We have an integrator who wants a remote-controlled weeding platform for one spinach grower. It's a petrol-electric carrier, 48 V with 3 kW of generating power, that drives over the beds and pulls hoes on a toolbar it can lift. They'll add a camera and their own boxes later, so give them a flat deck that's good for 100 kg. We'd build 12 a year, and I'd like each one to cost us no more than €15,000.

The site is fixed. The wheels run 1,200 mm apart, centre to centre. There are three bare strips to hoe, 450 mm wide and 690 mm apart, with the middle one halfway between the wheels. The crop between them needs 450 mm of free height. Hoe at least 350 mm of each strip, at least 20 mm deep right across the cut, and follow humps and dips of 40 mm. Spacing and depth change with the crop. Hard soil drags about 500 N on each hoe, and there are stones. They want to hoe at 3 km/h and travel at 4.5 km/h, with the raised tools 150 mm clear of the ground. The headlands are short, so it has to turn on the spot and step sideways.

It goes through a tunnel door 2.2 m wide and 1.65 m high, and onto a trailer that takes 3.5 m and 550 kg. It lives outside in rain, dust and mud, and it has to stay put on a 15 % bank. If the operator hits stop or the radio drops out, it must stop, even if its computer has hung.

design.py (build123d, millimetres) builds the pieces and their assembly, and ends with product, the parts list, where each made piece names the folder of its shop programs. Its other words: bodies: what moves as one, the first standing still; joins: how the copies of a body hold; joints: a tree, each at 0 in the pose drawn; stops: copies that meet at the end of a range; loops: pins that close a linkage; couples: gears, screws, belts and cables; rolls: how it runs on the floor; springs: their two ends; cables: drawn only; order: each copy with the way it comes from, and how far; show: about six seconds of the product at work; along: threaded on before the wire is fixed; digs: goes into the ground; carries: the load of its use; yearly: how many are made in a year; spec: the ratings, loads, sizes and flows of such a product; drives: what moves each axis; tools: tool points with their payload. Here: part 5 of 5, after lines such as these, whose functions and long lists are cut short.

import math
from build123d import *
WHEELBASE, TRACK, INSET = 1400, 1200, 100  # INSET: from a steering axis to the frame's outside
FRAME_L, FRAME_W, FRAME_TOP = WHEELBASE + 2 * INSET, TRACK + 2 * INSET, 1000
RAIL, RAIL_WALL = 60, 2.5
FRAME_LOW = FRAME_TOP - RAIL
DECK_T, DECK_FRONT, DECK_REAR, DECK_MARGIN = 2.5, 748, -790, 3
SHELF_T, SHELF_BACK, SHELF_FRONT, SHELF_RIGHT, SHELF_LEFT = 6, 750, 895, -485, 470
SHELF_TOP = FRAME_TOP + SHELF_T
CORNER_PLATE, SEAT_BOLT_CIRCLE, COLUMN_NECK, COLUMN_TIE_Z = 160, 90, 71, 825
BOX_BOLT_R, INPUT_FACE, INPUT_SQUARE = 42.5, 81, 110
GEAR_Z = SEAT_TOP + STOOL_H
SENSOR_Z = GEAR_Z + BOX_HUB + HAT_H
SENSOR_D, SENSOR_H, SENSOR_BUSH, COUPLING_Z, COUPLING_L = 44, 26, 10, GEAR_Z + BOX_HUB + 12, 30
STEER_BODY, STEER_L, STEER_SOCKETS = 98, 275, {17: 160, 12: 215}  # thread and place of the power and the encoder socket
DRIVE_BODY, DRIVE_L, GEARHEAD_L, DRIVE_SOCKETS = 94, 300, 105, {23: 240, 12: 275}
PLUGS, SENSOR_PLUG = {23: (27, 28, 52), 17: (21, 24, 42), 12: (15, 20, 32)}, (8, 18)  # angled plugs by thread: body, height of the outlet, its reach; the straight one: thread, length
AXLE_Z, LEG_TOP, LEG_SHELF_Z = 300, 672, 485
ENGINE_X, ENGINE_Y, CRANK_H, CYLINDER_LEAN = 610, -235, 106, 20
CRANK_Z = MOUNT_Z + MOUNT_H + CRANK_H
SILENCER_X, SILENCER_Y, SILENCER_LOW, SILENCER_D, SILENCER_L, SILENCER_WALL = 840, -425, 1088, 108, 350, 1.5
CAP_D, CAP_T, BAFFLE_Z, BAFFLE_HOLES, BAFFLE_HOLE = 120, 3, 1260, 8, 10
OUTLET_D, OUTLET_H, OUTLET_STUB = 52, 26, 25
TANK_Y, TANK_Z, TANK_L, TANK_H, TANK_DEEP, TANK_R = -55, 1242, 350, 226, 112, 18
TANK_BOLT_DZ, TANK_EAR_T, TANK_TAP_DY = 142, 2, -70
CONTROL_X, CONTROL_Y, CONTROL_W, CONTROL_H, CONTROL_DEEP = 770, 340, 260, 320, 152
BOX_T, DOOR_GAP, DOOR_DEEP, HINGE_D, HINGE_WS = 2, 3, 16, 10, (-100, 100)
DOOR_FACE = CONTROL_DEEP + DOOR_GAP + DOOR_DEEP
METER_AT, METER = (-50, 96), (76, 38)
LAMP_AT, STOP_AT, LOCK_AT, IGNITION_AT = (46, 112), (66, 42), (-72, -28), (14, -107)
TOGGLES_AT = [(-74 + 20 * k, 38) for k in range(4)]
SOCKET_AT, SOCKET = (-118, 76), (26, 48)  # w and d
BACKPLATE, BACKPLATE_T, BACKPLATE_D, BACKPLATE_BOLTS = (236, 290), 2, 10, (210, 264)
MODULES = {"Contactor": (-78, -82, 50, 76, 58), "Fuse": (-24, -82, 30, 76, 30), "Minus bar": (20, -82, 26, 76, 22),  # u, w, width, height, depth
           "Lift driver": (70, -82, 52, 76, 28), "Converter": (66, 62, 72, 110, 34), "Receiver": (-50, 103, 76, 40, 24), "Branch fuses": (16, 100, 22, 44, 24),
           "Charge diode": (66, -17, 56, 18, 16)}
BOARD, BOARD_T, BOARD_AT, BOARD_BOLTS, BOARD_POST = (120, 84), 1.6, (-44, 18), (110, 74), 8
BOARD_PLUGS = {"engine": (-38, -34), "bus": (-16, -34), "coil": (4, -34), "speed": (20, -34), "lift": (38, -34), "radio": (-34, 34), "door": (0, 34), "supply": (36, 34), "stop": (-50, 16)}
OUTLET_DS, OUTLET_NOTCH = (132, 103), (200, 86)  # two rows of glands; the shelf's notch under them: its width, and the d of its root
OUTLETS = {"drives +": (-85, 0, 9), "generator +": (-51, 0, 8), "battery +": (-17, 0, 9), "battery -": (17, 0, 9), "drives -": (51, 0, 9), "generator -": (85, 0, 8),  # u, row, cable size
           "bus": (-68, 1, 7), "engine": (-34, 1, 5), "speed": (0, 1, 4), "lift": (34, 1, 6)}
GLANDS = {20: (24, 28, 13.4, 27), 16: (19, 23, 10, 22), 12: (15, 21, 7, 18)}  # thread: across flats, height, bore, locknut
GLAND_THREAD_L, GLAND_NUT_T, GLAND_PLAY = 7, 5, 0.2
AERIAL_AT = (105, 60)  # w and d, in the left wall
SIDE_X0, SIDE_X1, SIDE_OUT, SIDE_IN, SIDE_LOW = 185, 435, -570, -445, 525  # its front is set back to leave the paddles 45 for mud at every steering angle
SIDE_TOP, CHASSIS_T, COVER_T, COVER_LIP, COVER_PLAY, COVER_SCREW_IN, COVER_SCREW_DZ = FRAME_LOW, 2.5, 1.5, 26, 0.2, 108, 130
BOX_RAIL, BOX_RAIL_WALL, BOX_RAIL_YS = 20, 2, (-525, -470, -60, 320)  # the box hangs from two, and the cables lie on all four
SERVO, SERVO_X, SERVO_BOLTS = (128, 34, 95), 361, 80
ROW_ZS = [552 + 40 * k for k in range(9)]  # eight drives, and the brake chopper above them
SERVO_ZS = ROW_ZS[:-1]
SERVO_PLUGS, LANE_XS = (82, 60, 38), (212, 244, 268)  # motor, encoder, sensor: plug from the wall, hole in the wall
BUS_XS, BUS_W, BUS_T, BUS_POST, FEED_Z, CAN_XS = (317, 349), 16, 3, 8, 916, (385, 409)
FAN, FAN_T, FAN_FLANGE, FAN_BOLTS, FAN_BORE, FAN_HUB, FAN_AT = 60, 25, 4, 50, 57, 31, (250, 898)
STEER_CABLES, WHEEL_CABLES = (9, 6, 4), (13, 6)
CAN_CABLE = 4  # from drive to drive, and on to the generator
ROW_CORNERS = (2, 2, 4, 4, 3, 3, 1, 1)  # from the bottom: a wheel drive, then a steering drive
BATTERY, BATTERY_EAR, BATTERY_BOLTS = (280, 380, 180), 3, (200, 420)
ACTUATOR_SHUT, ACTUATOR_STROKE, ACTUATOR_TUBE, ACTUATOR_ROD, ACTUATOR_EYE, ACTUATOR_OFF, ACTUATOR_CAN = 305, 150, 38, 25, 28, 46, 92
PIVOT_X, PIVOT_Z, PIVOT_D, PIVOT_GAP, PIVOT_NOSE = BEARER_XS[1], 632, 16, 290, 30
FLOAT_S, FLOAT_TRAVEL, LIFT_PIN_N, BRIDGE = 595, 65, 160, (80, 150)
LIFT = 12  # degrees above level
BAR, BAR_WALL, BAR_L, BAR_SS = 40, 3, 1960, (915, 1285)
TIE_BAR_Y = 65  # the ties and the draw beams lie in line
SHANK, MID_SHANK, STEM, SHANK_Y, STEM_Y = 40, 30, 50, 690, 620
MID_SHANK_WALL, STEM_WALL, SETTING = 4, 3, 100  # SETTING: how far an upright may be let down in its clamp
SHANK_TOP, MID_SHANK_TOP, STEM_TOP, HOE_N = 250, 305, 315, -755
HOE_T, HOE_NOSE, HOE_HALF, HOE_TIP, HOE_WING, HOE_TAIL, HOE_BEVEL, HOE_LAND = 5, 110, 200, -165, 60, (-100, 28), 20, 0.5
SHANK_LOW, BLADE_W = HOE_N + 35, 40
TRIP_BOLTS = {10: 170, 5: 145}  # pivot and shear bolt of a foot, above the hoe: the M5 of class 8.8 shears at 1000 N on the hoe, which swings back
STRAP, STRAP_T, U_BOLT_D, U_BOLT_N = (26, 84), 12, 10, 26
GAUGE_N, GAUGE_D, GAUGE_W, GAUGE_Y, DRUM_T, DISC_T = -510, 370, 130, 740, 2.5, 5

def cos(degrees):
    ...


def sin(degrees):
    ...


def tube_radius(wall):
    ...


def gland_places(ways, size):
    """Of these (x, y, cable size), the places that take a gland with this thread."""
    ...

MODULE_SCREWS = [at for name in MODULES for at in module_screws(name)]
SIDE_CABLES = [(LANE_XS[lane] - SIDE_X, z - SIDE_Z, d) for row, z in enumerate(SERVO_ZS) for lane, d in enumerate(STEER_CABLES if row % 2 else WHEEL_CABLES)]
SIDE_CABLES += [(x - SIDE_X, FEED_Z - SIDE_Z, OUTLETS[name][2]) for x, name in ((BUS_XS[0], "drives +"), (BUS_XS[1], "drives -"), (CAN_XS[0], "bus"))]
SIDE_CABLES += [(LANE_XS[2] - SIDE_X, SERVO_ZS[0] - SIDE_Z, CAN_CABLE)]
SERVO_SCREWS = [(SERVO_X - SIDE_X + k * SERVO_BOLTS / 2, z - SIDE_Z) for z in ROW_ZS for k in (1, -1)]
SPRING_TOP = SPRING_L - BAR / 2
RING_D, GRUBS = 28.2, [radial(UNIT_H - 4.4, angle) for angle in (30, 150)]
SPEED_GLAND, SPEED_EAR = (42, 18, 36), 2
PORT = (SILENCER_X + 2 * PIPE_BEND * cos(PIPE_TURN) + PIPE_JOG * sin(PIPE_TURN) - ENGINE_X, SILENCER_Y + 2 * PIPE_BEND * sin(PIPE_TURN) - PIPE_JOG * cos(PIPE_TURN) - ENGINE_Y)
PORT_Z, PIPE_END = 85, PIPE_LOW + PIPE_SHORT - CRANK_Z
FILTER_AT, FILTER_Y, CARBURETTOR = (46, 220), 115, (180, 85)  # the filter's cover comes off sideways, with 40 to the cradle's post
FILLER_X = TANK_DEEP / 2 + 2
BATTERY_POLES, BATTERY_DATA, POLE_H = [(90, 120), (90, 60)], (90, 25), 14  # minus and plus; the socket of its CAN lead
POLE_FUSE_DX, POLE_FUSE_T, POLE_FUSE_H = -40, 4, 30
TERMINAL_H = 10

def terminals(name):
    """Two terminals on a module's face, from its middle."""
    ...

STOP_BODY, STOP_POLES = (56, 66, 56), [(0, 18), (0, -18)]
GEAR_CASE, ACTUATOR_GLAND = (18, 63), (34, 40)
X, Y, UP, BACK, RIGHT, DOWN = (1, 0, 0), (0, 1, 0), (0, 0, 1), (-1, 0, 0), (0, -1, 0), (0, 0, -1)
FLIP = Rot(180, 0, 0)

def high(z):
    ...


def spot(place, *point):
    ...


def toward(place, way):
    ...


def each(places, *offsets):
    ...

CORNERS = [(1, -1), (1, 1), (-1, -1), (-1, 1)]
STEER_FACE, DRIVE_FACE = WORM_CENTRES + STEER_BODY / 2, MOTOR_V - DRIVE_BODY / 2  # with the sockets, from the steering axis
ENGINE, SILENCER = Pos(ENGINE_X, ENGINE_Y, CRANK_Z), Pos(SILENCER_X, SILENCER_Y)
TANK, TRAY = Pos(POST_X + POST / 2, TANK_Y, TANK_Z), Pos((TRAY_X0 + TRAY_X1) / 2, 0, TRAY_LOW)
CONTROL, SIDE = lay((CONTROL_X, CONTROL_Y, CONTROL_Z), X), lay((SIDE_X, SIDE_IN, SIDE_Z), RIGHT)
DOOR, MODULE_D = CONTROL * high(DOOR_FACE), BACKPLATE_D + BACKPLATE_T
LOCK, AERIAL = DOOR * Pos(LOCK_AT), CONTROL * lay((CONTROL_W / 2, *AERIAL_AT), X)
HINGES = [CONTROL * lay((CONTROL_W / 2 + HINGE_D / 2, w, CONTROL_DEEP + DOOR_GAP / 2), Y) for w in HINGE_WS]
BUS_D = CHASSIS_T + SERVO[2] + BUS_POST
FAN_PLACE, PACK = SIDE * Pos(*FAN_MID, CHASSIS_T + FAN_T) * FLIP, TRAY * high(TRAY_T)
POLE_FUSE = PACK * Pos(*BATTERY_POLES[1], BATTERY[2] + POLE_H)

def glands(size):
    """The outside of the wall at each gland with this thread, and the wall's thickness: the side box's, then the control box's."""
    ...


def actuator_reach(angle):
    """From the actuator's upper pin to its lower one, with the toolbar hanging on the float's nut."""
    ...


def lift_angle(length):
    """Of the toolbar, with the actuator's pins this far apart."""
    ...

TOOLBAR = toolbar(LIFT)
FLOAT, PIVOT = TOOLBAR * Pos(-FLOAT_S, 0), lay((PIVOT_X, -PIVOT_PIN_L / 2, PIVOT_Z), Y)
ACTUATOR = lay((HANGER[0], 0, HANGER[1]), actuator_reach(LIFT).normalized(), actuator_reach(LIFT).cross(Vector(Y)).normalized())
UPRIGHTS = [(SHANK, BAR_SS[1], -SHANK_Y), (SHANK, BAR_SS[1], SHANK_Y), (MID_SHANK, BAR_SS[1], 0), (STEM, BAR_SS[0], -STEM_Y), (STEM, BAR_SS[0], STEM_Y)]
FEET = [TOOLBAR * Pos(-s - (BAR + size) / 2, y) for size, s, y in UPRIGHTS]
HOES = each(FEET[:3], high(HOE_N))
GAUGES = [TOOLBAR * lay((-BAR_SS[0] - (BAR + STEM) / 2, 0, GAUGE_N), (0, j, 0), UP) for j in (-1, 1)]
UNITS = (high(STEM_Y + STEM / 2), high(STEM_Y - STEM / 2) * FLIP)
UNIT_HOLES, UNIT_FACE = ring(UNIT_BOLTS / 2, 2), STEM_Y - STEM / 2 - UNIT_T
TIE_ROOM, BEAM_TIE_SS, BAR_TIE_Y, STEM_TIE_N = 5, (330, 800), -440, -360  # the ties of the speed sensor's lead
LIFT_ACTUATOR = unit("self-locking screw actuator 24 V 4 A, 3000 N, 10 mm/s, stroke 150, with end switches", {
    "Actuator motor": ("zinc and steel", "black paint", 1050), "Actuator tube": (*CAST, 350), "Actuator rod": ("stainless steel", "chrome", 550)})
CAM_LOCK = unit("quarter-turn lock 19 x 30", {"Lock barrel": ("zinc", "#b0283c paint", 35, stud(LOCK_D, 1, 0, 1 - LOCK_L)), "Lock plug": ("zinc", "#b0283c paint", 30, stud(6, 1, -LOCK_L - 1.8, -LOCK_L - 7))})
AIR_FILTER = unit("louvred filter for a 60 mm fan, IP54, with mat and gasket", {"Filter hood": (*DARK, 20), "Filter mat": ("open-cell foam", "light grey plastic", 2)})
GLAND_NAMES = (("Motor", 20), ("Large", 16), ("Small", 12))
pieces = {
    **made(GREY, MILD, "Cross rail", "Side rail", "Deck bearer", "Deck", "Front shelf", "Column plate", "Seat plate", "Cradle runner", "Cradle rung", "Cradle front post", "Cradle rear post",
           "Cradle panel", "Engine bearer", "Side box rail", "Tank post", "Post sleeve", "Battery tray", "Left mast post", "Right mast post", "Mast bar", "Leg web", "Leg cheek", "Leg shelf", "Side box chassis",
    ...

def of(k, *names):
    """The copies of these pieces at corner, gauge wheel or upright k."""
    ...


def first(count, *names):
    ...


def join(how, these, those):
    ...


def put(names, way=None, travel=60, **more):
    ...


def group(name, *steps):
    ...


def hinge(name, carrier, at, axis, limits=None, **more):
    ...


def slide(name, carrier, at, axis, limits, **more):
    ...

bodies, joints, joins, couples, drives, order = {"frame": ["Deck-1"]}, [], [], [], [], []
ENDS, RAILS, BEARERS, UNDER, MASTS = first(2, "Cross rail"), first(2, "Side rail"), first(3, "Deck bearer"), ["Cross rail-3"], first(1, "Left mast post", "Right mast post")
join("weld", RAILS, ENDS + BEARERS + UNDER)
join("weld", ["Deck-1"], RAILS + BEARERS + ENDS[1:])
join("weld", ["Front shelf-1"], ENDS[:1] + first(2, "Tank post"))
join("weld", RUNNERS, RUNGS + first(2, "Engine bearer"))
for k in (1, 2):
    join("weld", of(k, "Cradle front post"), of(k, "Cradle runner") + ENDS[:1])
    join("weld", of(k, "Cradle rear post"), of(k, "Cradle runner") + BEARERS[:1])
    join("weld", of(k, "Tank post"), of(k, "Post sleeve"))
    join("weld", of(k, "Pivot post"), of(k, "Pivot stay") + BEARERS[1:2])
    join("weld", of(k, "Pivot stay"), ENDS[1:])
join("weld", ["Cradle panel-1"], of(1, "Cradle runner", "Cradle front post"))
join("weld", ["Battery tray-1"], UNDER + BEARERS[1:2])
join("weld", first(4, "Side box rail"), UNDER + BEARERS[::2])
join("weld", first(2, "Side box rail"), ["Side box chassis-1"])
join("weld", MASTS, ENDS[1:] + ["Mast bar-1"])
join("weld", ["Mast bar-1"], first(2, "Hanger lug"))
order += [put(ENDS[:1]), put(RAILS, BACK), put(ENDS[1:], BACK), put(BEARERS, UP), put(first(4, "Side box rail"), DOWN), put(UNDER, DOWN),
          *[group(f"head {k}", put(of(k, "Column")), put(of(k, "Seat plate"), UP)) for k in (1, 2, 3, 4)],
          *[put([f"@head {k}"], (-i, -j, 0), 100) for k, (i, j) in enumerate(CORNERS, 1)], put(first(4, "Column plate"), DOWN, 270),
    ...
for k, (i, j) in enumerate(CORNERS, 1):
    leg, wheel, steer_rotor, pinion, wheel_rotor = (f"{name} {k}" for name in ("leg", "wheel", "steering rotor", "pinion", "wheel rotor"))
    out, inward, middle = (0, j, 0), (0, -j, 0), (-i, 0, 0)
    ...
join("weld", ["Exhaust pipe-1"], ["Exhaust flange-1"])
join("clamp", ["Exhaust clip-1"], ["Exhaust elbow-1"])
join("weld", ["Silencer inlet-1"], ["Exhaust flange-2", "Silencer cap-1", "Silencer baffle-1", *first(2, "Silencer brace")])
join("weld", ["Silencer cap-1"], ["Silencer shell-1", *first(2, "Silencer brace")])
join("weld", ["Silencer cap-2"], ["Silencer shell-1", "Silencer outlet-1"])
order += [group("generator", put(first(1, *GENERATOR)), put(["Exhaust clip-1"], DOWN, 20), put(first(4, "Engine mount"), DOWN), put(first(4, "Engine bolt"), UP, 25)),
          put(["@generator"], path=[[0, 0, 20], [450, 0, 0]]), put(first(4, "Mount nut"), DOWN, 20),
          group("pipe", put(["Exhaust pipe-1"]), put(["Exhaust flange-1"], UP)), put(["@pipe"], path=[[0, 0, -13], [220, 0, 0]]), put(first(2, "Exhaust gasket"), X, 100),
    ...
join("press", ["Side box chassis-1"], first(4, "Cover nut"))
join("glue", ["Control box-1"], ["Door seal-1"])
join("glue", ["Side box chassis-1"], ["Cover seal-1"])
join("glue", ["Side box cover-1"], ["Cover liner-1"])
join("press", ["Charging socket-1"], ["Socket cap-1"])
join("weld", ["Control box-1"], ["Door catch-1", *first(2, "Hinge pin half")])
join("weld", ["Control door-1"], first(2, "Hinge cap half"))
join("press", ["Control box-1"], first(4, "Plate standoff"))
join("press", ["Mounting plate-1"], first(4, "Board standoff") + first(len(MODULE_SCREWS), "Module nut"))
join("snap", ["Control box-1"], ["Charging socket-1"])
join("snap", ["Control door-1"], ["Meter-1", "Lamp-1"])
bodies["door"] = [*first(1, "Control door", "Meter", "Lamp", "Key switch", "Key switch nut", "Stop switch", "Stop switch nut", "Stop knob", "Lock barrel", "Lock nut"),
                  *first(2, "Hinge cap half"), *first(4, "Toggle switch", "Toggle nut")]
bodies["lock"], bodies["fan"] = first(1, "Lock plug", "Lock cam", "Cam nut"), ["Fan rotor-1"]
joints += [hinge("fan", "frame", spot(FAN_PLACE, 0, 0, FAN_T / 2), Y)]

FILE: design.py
joints += [hinge("door", "frame", spot(HINGES[0], 0, 0, 0), UP, [0, 200], after={"lock": 90}, holds_by="hand"), hinge("lock", "door", spot(LOCK, 0, 0, 0), X, [0, 90], holds_by=["Lock cam-1", "Door catch-1"])]


def glands_in(side_box, kind):
    """The glands or their nuts in the side box, or in the control box."""
    return [f"{name} {kind}-{n}" for name, size in GLAND_NAMES for n in range(1, len(glands(size)) + 1) if (n <= len(gland_places(SIDE_CABLES, size))) == side_box]


order += [group("battery", put(["Battery-1"]), put(["Pole fuse-1"], UP), put(["Pole bolt-1"], UP, 20)), put(["@battery"], Y, 900),
          *[put([f"Battery bolt-{n}", f"Battery bolt-{n + 2}"], path=[[0, 0, 25], [0, y, 0]]) for n, y in ((1, 550), (2, -550))], put(first(4, "Battery nut"), DOWN, 20),
          put(glands_in(True, "cable gland"), Y, 20), put(glands_in(True, "gland nut"), RIGHT, 20), put(first(1, "Fan frame", "Fan rotor"), RIGHT, 190),
          put(of(1, *AIR_FILTER), Y, 20), put(first(4, "Fan screw"), Y, 25), *[put([f"Fan nut-{n}", f"Fan nut-{n + 1}"], path=[[0, -7, 0], [x, 0, 0]]) for n, x in ((1, -12), (3, 12))],
          put(of(2, *AIR_FILTER), BACK, 20), put(first(8, "Fan screw")[4:], BACK, 25), put(first(8, "Fan nut")[4:], X, 15),
          put([*first(8, "Servo drive"), "Brake chopper-1"], RIGHT, 190), put(first(len(SERVO_SCREWS), "Servo screw"), Y, 15),
          *[group(f"bus {k}", put(of(k, "Bus bar")), put(of(k, "Feed lug"), Y), put(of(k, "Feed bolt"), RIGHT, 20), put(of(k, "Feed nut"), Y, 30)) for k in (1, 2)],
          put(["@bus 1"], RIGHT), put(["@bus 2"], RIGHT), put(first(2 * len(ROW_ZS), "Bus screw"), RIGHT), put(["Cover seal-1"], RIGHT),
          group("cover", put(["Side box cover-1"]), put(["Cover liner-1"], Y)), put(["@cover"], path=[[0, -35, 0], [0, 0, -15], [0, -150, 0]]),  # pressed onto its seal while the screws go in
          put(["Cover screw-1", "Cover screw-2"], X, 15), put(["Cover screw-3", "Cover screw-4"], BACK, 15),
          group("box", put(["Control box-1"]), put(["Door catch-1"], X), put(first(2, "Hinge pin half"), Y), put(first(4, "Plate standoff"), BACK, 20)),
          put(["@box"], UP), put(first(4, "Box screw"), UP, 15),
          group("panel", put(["Mounting plate-1"]), put(first(4, "Board standoff") + first(len(MODULE_SCREWS), "Module nut"), BACK, 20), put(first(1, *MODULES), X), put(first(len(MODULE_SCREWS), "Module screw"), X),
                put(["Controller board-1"], X), put(first(4, "Board screw"), X)),
          put(["@panel"], path=[[85, 0, 0], [0, 9, 0], [100, 0, 0]]), put(first(4, "Plate screw"), X, 15), put(glands_in(False, "cable gland"), DOWN, 20), put(glands_in(False, "gland nut"), UP, 15), put(["Door seal-1"], X),
          put(["Charging socket-1"], RIGHT, 40), put(["Socket cap-1"], RIGHT, 15), put(["Aerial-1"], Y, 20), put(["Aerial nut-1"], RIGHT, 20),
          group("door", put(["Control door-1"]), put(first(2, "Hinge cap half"), Y), put(first(1, "Meter", "Lamp", "Key switch", *CAM_LOCK), X), put([*first(4, "Toggle switch"), "Stop switch-1"], BACK, 36),
                put([*first(4, "Toggle nut"), "Stop switch nut-1"], X), put(["Stop knob-1"], X), put(["Key switch nut-1", "Lock nut-1"], BACK, 40), put(["Lock cam-1"], BACK, 15), put(["Cam nut-1"], BACK, 15)),
          put(["@door"], path=[[0, 0, 26], [100, 0, 0]]), put(first(2, "Hinge clip"), Y, 15)]

# Toolbar and lift
BARS, TIES = first(2, "Toolbar rail"), first(2, "Toolbar tie")
AHEAD, ASTERN, ABOVE, BELOW = (toward(TOOLBAR, way) for way in (X, BACK, UP, DOWN))
UPRIGHT_NAMES = ["Shank-1", "Shank-2", "Middle shank-1", *first(2, "Gauge stem")]
U_BOLT_NAMES = [*first(4, "Shank U-bolt"), *first(2, "Middle U-bolt"), *first(4, "Stem U-bolt")]
join("weld", BARS, first(2, "Toolbar end") + TIES)
join("weld", ["Toolbar plate-1"], TIES)
join("weld", BARS[:1], first(2, "Rail stop"))
join("weld", BARS[1:], first(4, "Rail stop")[2:])
join("weld", first(2, "Draw beam"), [BARS[0], "Pivot boss-1", "Beam bridge-1"])
join("weld", ["Beam bridge-1"], ["Float guide-1"])  # from below, clear of the spring
join("weld", ["Spring seat-1"], ["Float rod-1", *first(2, "Rod lug")])  # the rod is plug welded from above
join("press", ["Pivot boss-1"], first(2, "Pivot bush"))
join("press", ["Float guide-1"], first(2, "Guide bush"))
bodies["toolbar"] = [*BARS, *first(1, "Toolbar plate", "Pivot boss", "Beam bridge", "Float guide", "Float spring"), *first(2, "Toolbar end", "Toolbar tie", "Draw beam", "Pivot bush", "Guide bush"),
                     *U_BOLT_NAMES, *first(4, "Rail stop"), *first(10, "Clamp strap"), *first(20, "Clamp nut"), *first(3, "Bar tie")]
bodies["float"] = [*first(1, "Float rod", "Spring seat", "Float washer", "Float nut", "Rod pin"), *first(2, "Rod lug"), "Pin clip-2"]
bodies["actuator"], bodies["lift"] = first(1, "Actuator motor", "Actuator tube"), ["Actuator rod-1"]

# The actuator's whole stroke lies within the linkage, and its own end switches stop it. Drawn in, it holds the toolbar 14.5 degrees above level and the hoes 206 above the ground.
# Run out, it sets the gauge wheels on level ground at 3.7 degrees, with the hoes 43 deep as drawn, or 63 when let down by 20 for work, and goes on to press the spring in by 37. From there the hoes follow the ground 80 down and 60 up.
LIFT_ENDS, FLOAT_AT_WORK = (ACTUATOR_SHUT, ACTUATOR_SHUT + ACTUATOR_STROKE), 37
LIFT_TRAVEL, LIFT_RANGE = [round(end - actuator_reach(LIFT).length, 2) for end in LIFT_ENDS], [lift_angle(end) for end in LIFT_ENDS[::-1]]
ACTUATOR_SWING = sorted(round(actuator_reach(angle).get_signed_angle(actuator_reach(LIFT), Vector(RIGHT)), 1) for angle in LIFT_RANGE)
joints += [hinge("toolbar", "frame", [PIVOT_X, 0, PIVOT_Z], Y, [round(a - LIFT, 2) for a in LIFT_RANGE]), hinge("actuator", "frame", spot(ACTUATOR, 0, 0, 0), Y, ACTUATOR_SWING),
           slide("lift", "actuator", spot(ACTUATOR, 0, 0, ACTUATOR_SHUT - 30), toward(ACTUATOR, UP), LIFT_TRAVEL, after={"float": 0}, holds_by=["Actuator tube-1", "Actuator rod-1"]),
           slide("float", "toolbar", spot(FLOAT, 0, 0, 0), BELOW, [0, FLOAT_TRAVEL], holds_by="load")]
stops = [{"joint": "float", "at": 0, "between": ["Float washer-1", "Guide bush-2"]}, {"joint": "float", "at": FLOAT_TRAVEL, "between": ["Spring seat-1", "Guide bush-1"]}]
drives += [{"joint": "lift", "by": ["Actuator motor-1", "Actuator rod-1"], "rated": 3000, "peak": 3000, "speed": 10, "brake": True}]  # no brake, but a screw that locks itself

# The clamp nuts take 16 N m, which keeps a clamp shut up to 630 N on its hoe. The bolts of a foot are only drawn snug.
# With the clamp nuts slack, each upright slides up and down to set the depth. It also slides along the bar with them, to suit the rows: that is no joint here
# A shank rises until its foot's blade meets the U-bolt, a stem until its drum meets the bar.
CORNER, FOOT_PIECES = tube_radius(BAR_WALL), ("Shank foot", "Foot blade", "Hoe", "Hoe screw", "Hoe nut", "Foot bolt", "Foot nut", "Shear bolt", "Shear nut")
SHANK_RISE = -U_BOLT_N - U_BOLT_D / 2 - HOE_N - TRIP_BOLTS[10] - BLADE_W / 2
STEM_RISE = CORNER - BAR / 2 - GAUGE_N - math.sqrt((GAUGE_D / 2 + CORNER) ** 2 - (STEM / 2 + CORNER) ** 2)
for k, (name, top) in enumerate(zip(UPRIGHT_NAMES, 3 * [SHANK_RISE] + 2 * [STEM_RISE]), 1):
    bodies[f"upright {k}"] = [name, *(of(k, *FOOT_PIECES) if k < 4 else of(k - 3, "Stem sleeve", "Gauge bearing housing", "Gauge bolt", "Gauge nut")), *["Speed sensor-1", "Stem tie-1"] * (k == 4)]
    joints += [slide(f"upright {k}", "toolbar", spot(FEET[k - 1], 0, 0, 0), ABOVE, [-SETTING, round(top - 0.05, 1)], comes_out=True, holds_by=[U_BOLT_NAMES[2 * k - 2], name])]
order += [group("float", put(["Spring seat-1"]), put(["Float rod-1"], BELOW), put(first(2, "Rod lug"), ABOVE)),
          group("toolbar", put(BARS[:1]), put(TIES, ASTERN), put(BARS[1:], ASTERN), put(["Toolbar end-1"], RIGHT), put(["Toolbar end-2"], Y), put(["Toolbar plate-1"], ABOVE), put(first(4, "Rail stop"), ABOVE), put(first(2, "Draw beam"), AHEAD),
                put(["Pivot boss-1"], Y, 250), put(["Beam bridge-1"], BELOW), put(["Float guide-1"], BELOW, 100), put(["Pivot bush-1"], RIGHT), put(["Pivot bush-2"], Y), put(["Guide bush-1"], ABOVE), put(["Guide bush-2"], BELOW),
                put(["Float spring-1"], ABOVE, 80), put(["@float"], ABOVE, 220), put(["Float washer-1"], BELOW, 30), put(["Float nut-1"], BELOW, 30)),
          put(["@toolbar"], ASTERN, 100), put(["Pivot pin-1"], RIGHT, 390), put(first(2, "Pivot clip"), BACK, 40),
          put(first(1, *LIFT_ACTUATOR), toward(ACTUATOR, BACK), 120), put(["Hanger pin-1", "Rod pin-1"], RIGHT), put(["Pin clip-1"], BACK, 25), put(["Pin clip-2"], ASTERN, 25)]
for k in (1, 2, 3):
    join("weld", of(k, "Shank foot"), of(k, "Foot blade"))
    order += [group(f"foot {k}", put(of(k, "Shank foot")), put(of(k, "Foot blade"), ABOVE), put(of(k, "Hoe"), BELOW), put(of(k, "Hoe screw"), BELOW), put(of(k, "Hoe nut"), ABOVE, 25)),
              group(f"upright {k}", put([UPRIGHT_NAMES[k - 1]]), put([f"@foot {k}"], BELOW, 200), put(of(k, "Foot bolt", "Shear bolt"), RIGHT, 70), put(of(k, "Foot nut", "Shear nut"), Y, 30))]
for k, j in ((1, -1), (2, 1)):
    gauge, out, inward = f"gauge wheel {k}", (0, j, 0), (0, -j, 0)
    housings, inserts = of(k, "Gauge bearing housing"), of(k, "Gauge bearing insert")
    bodies[gauge] = of(k, "Gauge drum", "Gauge disc", "Gauge hub", "Gauge axle", "Gauge axle washer", "Gauge axle nut", "Gauge bearing insert", "Grub screw") + ["Magnet ring-1"] * (k == 1)
    joints += [hinge(gauge, f"upright {k + 3}", spot(GAUGES[k - 1], 0, 0, STEM_Y), Y)]
    join("weld", of(k, "Gauge disc"), of(k, "Gauge drum", "Gauge hub"))
    join("weld", of(k, "Gauge stem"), of(k, "Stem sleeve"))
    order += [group(gauge, put(of(k, "Gauge disc")), put(of(k, "Gauge hub"), out), put(of(k, "Gauge drum"), out, 100)),
              group(f"upright {k + 3}", put(of(k, "Gauge stem")), put(of(k, "Stem sleeve"), out), put([housings[0], inserts[0]], out), put([housings[1], inserts[1]], inward), put(of(k, "Gauge axle"), out, 130),
                    *[put([screw], toward(place, UP), 20) for screw, place in zip(of(k, "Grub screw"), each(each([GAUGES[k - 1]], *UNITS), *[grub.location for grub in GRUBS]))],
                    *[put(["Magnet ring-1"], inward, 20), put(["Speed sensor-1"], inward)] * (k == 1), put(of(k, "Gauge bolt"), inward, 100), put(of(k, "Gauge nut"), out, 20), put([f"@{gauge}"], out, 140), put(of(k, "Gauge axle washer"), out, 30), put(of(k, "Gauge axle nut"), out, 30))]
for k in range(1, len(UPRIGHTS) + 1):
    order += [put([f"@upright {k}"], ASTERN, 100), put(U_BOLT_NAMES[2 * k - 2:2 * k], ASTERN, 130), put(of(k, "Clamp strap"), AHEAD, 30), put(of(k, "Clamp nut"), AHEAD, 25)]
join("glue", ["Gauge axle-1"], ["Magnet ring-1"])
for ties, tube_name in ((first(3, "Cable tie"), RAILS[0]), (first(6, "Cable tie")[3:], RAILS[1]), (first(2, "Bar tie"), "Draw beam-1"), (["Bar tie-3"], BARS[0]), (["Stem tie-1"], "Gauge stem-1")):
    join("tie", ties, [tube_name])
order += [put([*first(6, "Cable tie"), *first(4, "Column tie"), *first(3, "Bar tie"), "Stem tie-1"], in_place="tied")]


# ---------------------------------------------------------------- cables
# 48 V: battery 40 Ah (150 A, with its own off switch) - fuse 150 A on its pole - stop switch 250 A - contactor 150 A - bus bars 16 x 3 - eight servo drives, limited to 150 A together; leads 25 mm2.
#       The generator (60 A, 16 mm2) feeds in ahead of the stop switch through its own fuse of 80 A. The battery sets the generator's current over a CAN lead, so that it takes 20 A at most and stops at 90 %.
#       The charging socket (30 A, branch fuse 25 A) feeds in there too, through a diode that keeps its contacts dead. The frame carries no current.
#       Braking charges the battery; where that is full or cut off, the chopper on the bus bars takes the current.
# 24 V: converter 10 A, fed behind the stop switch (branch fuse 10 A): lift driver 4 A, controller, receiver, lamp and speed sensor.
# Safe 24 V: from the converter through the stop switch's break contact and the receiver's failsafe relay, in series: contactor coil 0.4 A, brakes 4 x 0.5 A, the drives' enable, the lift driver's inputs, ignition, starter relay and fan 0.1 A.
#       So the stop button or a lost radio opens the contactor, closes the spring brakes and stops the engine, whatever the controller does. The controller reads the contactor's auxiliary contact back.
# 5 V and 3.3 V: made on the controller. Each servo drive gives 5 V to its encoder and angle sensor.
# Wheel motor, 26 A rated and 40 A peak, and its brake: its own drive, cable 4 x 4 + 2 x 0.75 mm2 (13 across), plug M23. Steering motor, 11 A rated and 17 A peak: its own drive, cable 4 x 1.5 mm2 (9 across), plug M17.
# Encoders and angle sensors: screened leads to the drive of their motor, plugs M12 and M8. The drives take CAN, enable and brake supply from the "bus" cable, looped from one to the next; the fan hangs on it too.
# CAN is one line: controller - eight drives - generator's regulator - battery, with 120 ohms in the controller and in the battery.
# Actuator and end switches: lift driver, cable "lift". Starter and ignition: controller, cable "engine". Speed sensor, a pulse every 145 mm: controller, cable "speed".
# Receiver: RS485 to the controller; the operator carries its transmitter, whose stop button opens the failsafe relay. Key, toggles, lamp and meter: the controller's door plug. No two plugs on the controller are alike.
RED, BLUE, PALE = "red plastic", "blue plastic", "grey plastic"
LOOM_Z, DIP_Z, RISER_Y, LOOM_X = FRAME_LOW + 10, FRAME_LOW - 16, -385, 340
CROSS_ZS, LANES = {1: FRAME_LOW + BOX_RAIL + 7, -1: FRAME_TOP - 15}, (0, 11, 20, 29, 35)  # the rear corners' cables cross over the front ones'; a corner's five lie side by side
BEND_R, WRAP_R, WRAP_Z, COIL_R, COIL_A, HANK_X, HANK_Z = 60, 78, LEG_TOP + 24, 48, 65, 715, 780
cables = []


def cable(d, *way, finish="black rubber"):
    """Runs through these corners, each rounded; a body's name says what carries the corners after it."""
    body, corners, through = "frame", [], []
    for item in way:
        body, corners = (item, corners) if isinstance(item, str) else (body, corners + [(body, Vector(*item))])
    runs = [b[1] - a[1] for a, b in zip(corners, corners[1:])]
    bends = [False, *[a.get_angle(b) > 0.1 for a, b in zip(runs, runs[1:])], False]
    room = [run.length / (bends[k] + bends[k + 1] or 1) for k, run in enumerate(runs)]
    marks = [(*corners[0], runs[0])]
    for k, (body, corner) in enumerate(corners[1:-1]):
        lead = min(BEND_R * math.tan(math.radians(runs[k].get_angle(runs[k + 1])) / 2), room[k], room[k + 1])
        marks += [(body, corner - runs[k].normalized() * lead, runs[k]), (body, corner + runs[k + 1].normalized() * lead, runs[k + 1])]
    for body, point, heading in marks + [(*corners[-1], runs[-1])]:
        if not through or (point - Vector(through[-1][1])).length > 0.5:
            through.append([body, [round(v, 2) for v in point], [round(v, 3) for v in heading.normalized()]])
    cables.append({"d": d, "finish": finish, "through": through})


def at_corner(k, *points):
    """From a steering axis: a toward the middle of the machine, b outboard, and the height."""
    i, j = CORNERS[k - 1]
    return [(i * (WHEELBASE / 2 - a), j * (TRACK / 2 + b), z) for a, b, z in points]


def through_wall(x, z):
    """Straight out of the side box, through a gland."""
    return [(x, SIDE_IN - GLAND_THREAD_L - 2, z), (x, SIDE_IN + GLANDS[20][1] + 2, z)]


def loom(k, n, a):
    """Cable n of corner k, from its plug on the drive, straight out of the side box, up beside it, across under the deck and through the ties along the rail, as far as a."""
    i, row, lane = CORNERS[k - 1][0], ROW_CORNERS.index(k) + (n > 1), n - 2 * (n > 1)
    x, z, plug, top = LANE_XS[lane], SERVO_ZS[row], SIDE_IN - SERVO_PLUGS[lane], CROSS_ZS[i]
    riser, across, b = RISER_Y + 10 * (5 * (3 - row // 2) + 4 - n), LOOM_X + i * (10 + LANES[n]), rail_lane(n)
    near = WHEELBASE / 2 - i * across
    to_rail = [(near, -62, top), (near, b, LOOM_Z)] if i > 0 else [(near, b, top), (near - 160, b, LOOM_Z)]
    return [(SERVO_X - SERVO[0] / 2 - 10, plug, z), (x, plug, z), *through_wall(x, z), (x, riser, z), (x, riser, top), (across, riser, top), *at_corner(k, *to_rail, (a, b, LOOM_Z))]


def rail_lane(n):
    return INSET - RAIL - 8 - LANES[n]


def coil(a, b):
    """Spare cable, tied under the rail."""
    return [(a + COIL_R * sin(t) / cos(22.5), b + t / 30, DIP_Z - COIL_R + COIL_R * cos(t) / cos(22.5)) for t in range(-22, 360, 45)]


for k, (i, j) in enumerate(CORNERS, 1):
    for n, (d, (size, height), tied) in enumerate(zip(WHEEL_CABLES, DRIVE_SOCKETS.items(), ((46.6, -3), (42.6, 8)))):  # from the column's tie, three quarters of a turn let the leg steer
        (body, off, reach), r, z = PLUGS[size], WRAP_R + 12 * n, LEG_SHELF_Z + height
        cable(d, *loom(k, n, 190), *at_corner(k, (*tied, COLUMN_TIE_Z + 45), (*tied, COLUMN_TIE_Z - 45)), f"leg {k}",
              *at_corner(k, (0.7 * r, -r, WRAP_Z + 30), (-0.45 * r, -r, WRAP_Z), (-r - 22, -0.4 * r, WRAP_Z), (-r - 22, DRIVE_FACE - off, z), (-reach, DRIVE_FACE - off, z)))
    ends = [[(INPUT_FACE + at, STEER_FACE + PLUGS[size][1], GEAR_Z - PLUGS[size][2])] for size, at in STEER_SOCKETS.items()]
    top, sensor_z = ends[1][0][0] + 16, SENSOR_Z + SENSOR_H / 2
    ends += [[(top, STEER_FACE + 36, GEAR_Z + 35), (top - 60, STEER_FACE, GEAR_Z + 58), (110, 20, GEAR_Z + 66), (70, 0, sensor_z), (SENSOR_D / 2 + SENSOR_PLUG[1], 0, sensor_z)]]
    for n, (d, end) in enumerate(zip(STEER_CABLES, ends), 2):
        (a, b, z), lane, out = end[0], rail_lane(n), INSET + LANES[n] - 2
        under = ([(170, lane, LOOM_Z), (110, lane, DIP_Z), (0, out - 60, DIP_Z), (0, out, DIP_Z), *coil(COIL_A, out)[1:], (a, b, FRAME_TOP + 15)] if i > 0
                 else [(a + 130, lane, LOOM_Z), (a + 70, lane, DIP_Z), (a, lane, DIP_Z), (a, b, DIP_Z - 6)])
        cable(d, *loom(k, n, under[0][0]), *at_corner(k, *under[1:], *end), finish=PALE if n == 4 else "black rubber")


def box(*points):
    return [spot(CONTROL, *point) for point in points]


def pole(name, k, du=0):
    """A module's upper or left terminal (0), or its other one."""
    (u, w, width, height, deep), (a, b) = MODULES[name], terminals(name)[k if MODULES[name][2] < MODULES[name][3] else 1 - k]
    return spot(CONTROL, u + a + du, w + b, MODULE_D + deep + TERMINAL_H)


def plug(name, du=0):
    u, w = (a + b for a, b in zip(BOARD_AT, BOARD_PLUGS[name]))
    return spot(CONTROL, u + du, w, BACKPLATE_D + BOARD_POST + BOARD_T + 7)


def rise(start, d):
    """A terminal or plug, and the point in front of it at this depth."""
    return [start, (CONTROL_X + d, *start[1:])]


def outlet(name, lane):
    """Through a gland in the control box's floor, and in a bight under the front rail to a lane along the frame."""
    u, row, d = OUTLETS[name]
    x, y, low = CONTROL_X + OUTLET_DS[row], CONTROL_Y + u, 922 - 4 * d
    hank = [(HANK_X + COIL_R * cos(t), lane + (t - 560) / 45, HANK_Z - COIL_R * sin(t)) for t in range(-22, 560, 45)] * (name == "lift")  # spare cable
    return [*[(x, y, z) for z in (SHELF_TOP + GLAND_THREAD_L + 2, SHELF_TOP - GLANDS[16][1] - 2, low + 45)], (x - 50, (y + lane) / 2, low), (770, lane, low + 20), *hank, (660, lane, LOOM_Z)]


def lead(name, start, lane, *rest, finish="black rubber"):
    """From a terminal or plug in the control box, forward to the point over its gland, and out."""
    u, row, d = OUTLETS[name]
    cable(d, start, (CONTROL_X + OUTLET_DS[row], CONTROL_Y + u, start[2]), *outlet(name, lane), *rest, finish=finish)


ENGINE_TOP, REGULATOR_CAN_X, FEED_Y, CAN_Y = CRANK_Z + 112, ENGINE_X - 35, SIDE_IN - BUS_D, SIDE_IN - BUS_D + 4
for name, module, (x, y, z), lane, finish in (("battery +", "Fuse", spot(POLE_FUSE, POLE_FUSE_DX, 0, POLE_FUSE_H), 120, RED),
                                              ("battery -", "Minus bar", spot(PACK, *BATTERY_POLES[0], BATTERY[2] + POLE_H), 180, "black rubber")):
    lead(name, pole(module, 1), lane, (-10, lane, LOOM_Z), (x, y, LOOM_Z), (x, y, z), finish=finish)
x, y, z = spot(PACK, *BATTERY_DATA, BATTERY[2] + POLE_H)
cable(5, (x, y, z), (x, y, LOOM_Z), (530, y, LOOM_Z), (REGULATOR_CAN_X, -150, DIP_Z), (REGULATOR_CAN_X, ENGINE_Y - 92, DIP_Z), (REGULATOR_CAN_X, ENGINE_Y - 92, ENGINE_TOP), finish=PALE)
for name, inside, x, lane, finish in (("drives +", pole("Contactor", 1), BUS_XS[0], 90, RED),
                                      ("drives -", pole("Minus bar", 0, -4), BUS_XS[1], 150, "black rubber")):
    lead(name, inside, lane, (x, lane, LOOM_Z), (x, -100, FEED_Z), *through_wall(x, FEED_Z)[::-1], (x, FEED_Y + 8, FEED_Z), finish=finish)
for name, inside, x, lane, finish in (("generator +", pole("Fuse", 0, -4), 590, 105, RED), ("generator -", pole("Minus bar", 0, 4), 620, 165, BLUE)):
    lead(name, inside, lane, (x - 25, lane, LOOM_Z), (x, -150, DIP_Z), (x, ENGINE_Y - 115, DIP_Z), (x, ENGINE_Y - 115, ENGINE_TOP), finish=finish)
lead("bus", plug("bus"), 60, (CAN_XS[0], 60, LOOM_Z), (CAN_XS[0], -100, FEED_Z), *through_wall(CAN_XS[0], FEED_Z)[::-1],
     (CAN_XS[0], CAN_Y - 8, FEED_Z), (CAN_XS[0], CAN_Y - 8, FEED_Z - 50), (CAN_XS[0], CAN_Y, SERVO_ZS[-1] + 7))
lead("engine", plug("engine"), 75, (ENGINE_X, 75, LOOM_Z), (ENGINE_X, ENGINE_Y + 100, DIP_Z), (ENGINE_X, ENGINE_Y + 100, ENGINE_TOP))
lead("lift", pole("Lift driver", 1), 265, (-450, 265, LOOM_Z), (-660, -200, DIP_Z), (-825, -200, DIP_Z), (-830, -190, 1120), "actuator",
     *[spot(ACTUATOR, -ACTUATOR_OFF, y, ACTUATOR_GLAND[1]) for y in (ACTUATOR_GLAND[0] + 66, ACTUATOR_GLAND[0])])

SPEED_WAY = [*[spot(FEET[3], 0, (STEM + TIE_ROOM) / 2, STEM_TIE_N + n) for n in (50, -30)], *[spot(GAUGES[0] * high(UNIT_FACE) * FLIP, SPEED_GLAND[0] + n, *SPEED_GLAND[1:]) for n in (25, 0)]]
BEAM_SIDE, BAR_FRONT = -TIE_BAR_Y - (BAR + TIE_ROOM) / 2, BAR_SS[0] - (BAR + TIE_ROOM) / 2
lead("speed", plug("speed"), 250, (-430, 250, LOOM_Z), (-430, 110, 860), (-430, -40, 760), "toolbar",  # a bight under the bar lets the stem slide
     *[spot(TOOLBAR, -s, y, n) for s, y, n in ((130, -110, 45), (220, BEAM_SIDE, 0), (BAR_FRONT, BEAM_SIDE, 0), (BAR_FRONT, -530, 0), (BAR_FRONT, -555, -90), (BAR_SS[0] + 30, -490, -190))], "upright 4", *SPEED_WAY)


def link(d, a, b, depth, finish="black rubber"):
    cable(d, *rise(a, depth), *rise(b, depth)[::-1], finish=finish)


# In the control box; the leads to the door hang in a bight beside the hinges
STOP_D_AT = DOOR_FACE - BOX_T - STOP_BODY[2] - TERMINAL_H / 2
for inside, (u, w), bight in (([*rise(pole("Fuse", 1, 4), 84), *box((50, -135, 84))], STOP_POLES[1], 0), ([*rise(pole("Contactor", 0), 116), *box((20, -80, 116), (44, -146, 114))], STOP_POLES[0], 11)):
    cable(9, *inside, *box((108 + bight, -135 - bight, 90 + bight)), "door", *box((108 + bight, STOP_AT[1] + w, STOP_D_AT), (STOP_AT[0] + 8, STOP_AT[1] + w, STOP_D_AT)), finish=RED)
link(4, pole("Contactor", 0, 5), pole("Branch fuses", 1, 4), 95, RED)
link(4, pole("Branch fuses", 0, 4), pole("Converter", 1, -6), 80, RED)
link(4, pole("Fuse", 1, -4), pole("Branch fuses", 1, -4), 72, RED)
link(4, pole("Minus bar", 0), pole("Converter", 1, 6), 72)
link(5, pole("Converter", 0, -6), plug("supply"), 88)
cable(5, *rise(pole("Converter", 0, 6), 80), *box((100, 10, 70)), *rise(pole("Lift driver", 0, 6), 70)[::-1])
link(4, plug("lift"), pole("Lift driver", 0, -6), 66, PALE)
cable(4, *rise(plug("coil"), 55), *box((-64, -20, 55), (-64, MODULES["Contactor"][1] + MODULES["Contactor"][3] / 2, 55)))
link(4, plug("radio"), pole("Receiver", 0), 66, PALE)
cable(3, *rise(pole("Receiver", 1), AERIAL_AT[1]), *box((60, AERIAL_AT[0] + 10, 70), (95, *AERIAL_AT)), spot(AERIAL, 0, 0, -12))
link(4, pole("Branch fuses", 0, -4), pole("Charge diode", 1), 92, RED)
for start, dw, depth, finish in ((pole("Charge diode", 0), 6, 88, RED), (pole("Minus bar", 0), -6, 96, "black rubber")):
    cable(4, *rise(start, depth), *box((-60, SOCKET_AT[0] + dw - 12, depth), (-85, SOCKET_AT[0] + dw, SOCKET_AT[1] + 2 * dw), (24 - CONTROL_W / 2, SOCKET_AT[0] + dw, SOCKET_AT[1] + 2 * dw)), finish=finish)
for n, ((u, w), deep) in enumerate([*[((METER_AT[0] + du, METER_AT[1]), 22) for du in (-15, 15)], (LAMP_AT, 20), (IGNITION_AT, 26), *[(at, BOX_T + 14) for at in TOGGLES_AT]]):
    s = 3 * n
    cable(3, *rise(plug("door", s - 10), 84), *box((60, 140 - s, 84), (118, 140 - s, 96)), "door", *box((118, 100 - s, 128), (20 if u < 20 else u + 30, 100 - s, 128), (u, w, 128), (u, w, DOOR_FACE - deep)), finish=BLUE)
cable(4, *rise(plug("stop"), 100), *box((40, 148, 100), (122, 148, 104)), "door", *box((122, 108, 134), (STOP_AT[0], 108, 134), (STOP_AT[0], STOP_AT[1] + STOP_BODY[1] / 2, 134)), finish=PALE)
for low, top in zip(SERVO_ZS, SERVO_ZS[1:]):
    cable(CAN_CABLE, (CAN_XS[1], CAN_Y, top - 7), (CAN_XS[0], CAN_Y, low + 7), finish=PALE)
x, y, z, low = LANE_XS[2], ENGINE_Y - 130, SERVO_ZS[0], SIDE_LOW + 8  # from the last drive, under the bus bars and up behind the cradle, to the generator's regulator
cable(CAN_CABLE, (CAN_XS[1], CAN_Y, z - 7), (CAN_XS[1], CAN_Y, low), (x, CAN_Y, low), (x, SIDE_IN - 55, low), (x, SIDE_IN - 25, z), *through_wall(x, z), (x, y, z),
      (CAN_XS[1], y, z), (CAN_XS[1], y, DIP_Z), (REGULATOR_CAN_X, y, DIP_Z), (REGULATOR_CAN_X, y, ENGINE_TOP), finish=PALE)
FAN_Y = SIDE_IN - CHASSIS_T - FAN_T + FAN_FLANGE / 2
cable(3, (FAN_AT[0] + FAN / 2, FAN_Y, FAN_AT[1]), (CAN_XS[1], FAN_Y, FAN_AT[1]), (CAN_XS[1], CAN_Y, FAN_AT[1] + 5), (CAN_XS[1], CAN_Y, ROW_ZS[-1] + 10), (CAN_XS[1], CAN_Y, SERVO_ZS[-1] + 7), finish=RED)

# Fuel hose, from the tap round the shelf to the carburettor; it is clipped on a spigot at each end, and these are left out
TAP = spot(TANK, FILLER_X, TANK_TAP_DY, -TANK_H / 2 - 16)
cable(10, TAP, (TAP[0], TAP[1], TAP[2] - 34), (SHELF_FRONT, -245, SHELF_TOP + 70), (SHELF_FRONT + 18, -295, SHELF_TOP - 5), (SHELF_FRONT - 40, -295, FRAME_LOW - 14), spot(ENGINE, *CARBURETTOR, 160), spot(ENGINE, *CARBURETTOR, 86))

product = {
    "name": "Remote-controlled weeding platform",
    "yearly": 12,
    "pieces": pieces,
    "bodies": bodies,
    "joins": joins,
    "joints": joints,
    "loops": [{"between": ["lift", "float"], "at": spot(FLOAT, 0, 0, LIFT_PIN_N), "axis": list(Y)}],
    "stops": stops,
    "springs": [{"copy": "Float spring-1", "from": ["toolbar", spot(FLOAT, 0, 0, -BAR / 2)], "to": ["float", spot(FLOAT, 0, 0, SPRING_TOP)]}],
    "couples": couples,
    "drives": drives,
    "rolls": {"along": list(X), "wheels": [[f"wheel {k}", f"Tyre-{k}"] for k in (1, 2, 3, 4)]},
    "digs": [*first(3, "Hoe", "Shank foot", "Foot blade"), *first(6, "Hoe screw", "Hoe nut"), *UPRIGHT_NAMES[:3]],
    "tools": [{"on": "Deck-1", "at": [0, 0, FRAME_TOP + DECK_T], "payload_kg": 100}],
    "carries": [{"on": ["Deck-1"], "newtons": 1000}],
    "cables": cables,
    "order": order,
    "show": [{"move": {"lift": LIFT_TRAVEL[1] - FLOAT_AT_WORK - 1}, "seconds": 1}, {"move": {"lift": LIFT_TRAVEL[1] - 1, "float": FLOAT_AT_WORK}, "seconds": 0.4}, {"move": {"roll": 900}, "seconds": 1.8},
             {"move": {"lift": 0, "float": 0}, "seconds": 1},
             {"move": {"leg 1": 49, "leg 2": -49, "leg 3": -49, "leg 4": 49}, "seconds": 0.8}, {"move": {"leg 1": 90, "leg 2": -90, "leg 3": -90, "leg 4": 90}, "seconds": 0.7},
             {"move": {"leg 1": 0, "leg 2": 0, "leg 3": 0, "leg 4": 0}, "seconds": 1}],
    "spec": {"grams": 423000, "volts": 48, "watts": 3000,
             "loads": [{"on": f"Hoe-{k}", "newtons": 500, "way": list(BACK), "at": spot(hoe, 50, 0, HOE_T / 2)} for k, hoe in enumerate(HOES, 1)],  # the draught of hard soil
             "flows": [{"of": "exhaust gas", "bar": 0.1, "in": spot(ENGINE, *PORT, PIPE_END - 8), "out": spot(SILENCER, 0, 0, SILENCER_LOW + SILENCER_L + OUTLET_H - 4), "bore": BAFFLE_HOLE - 2}]},
}
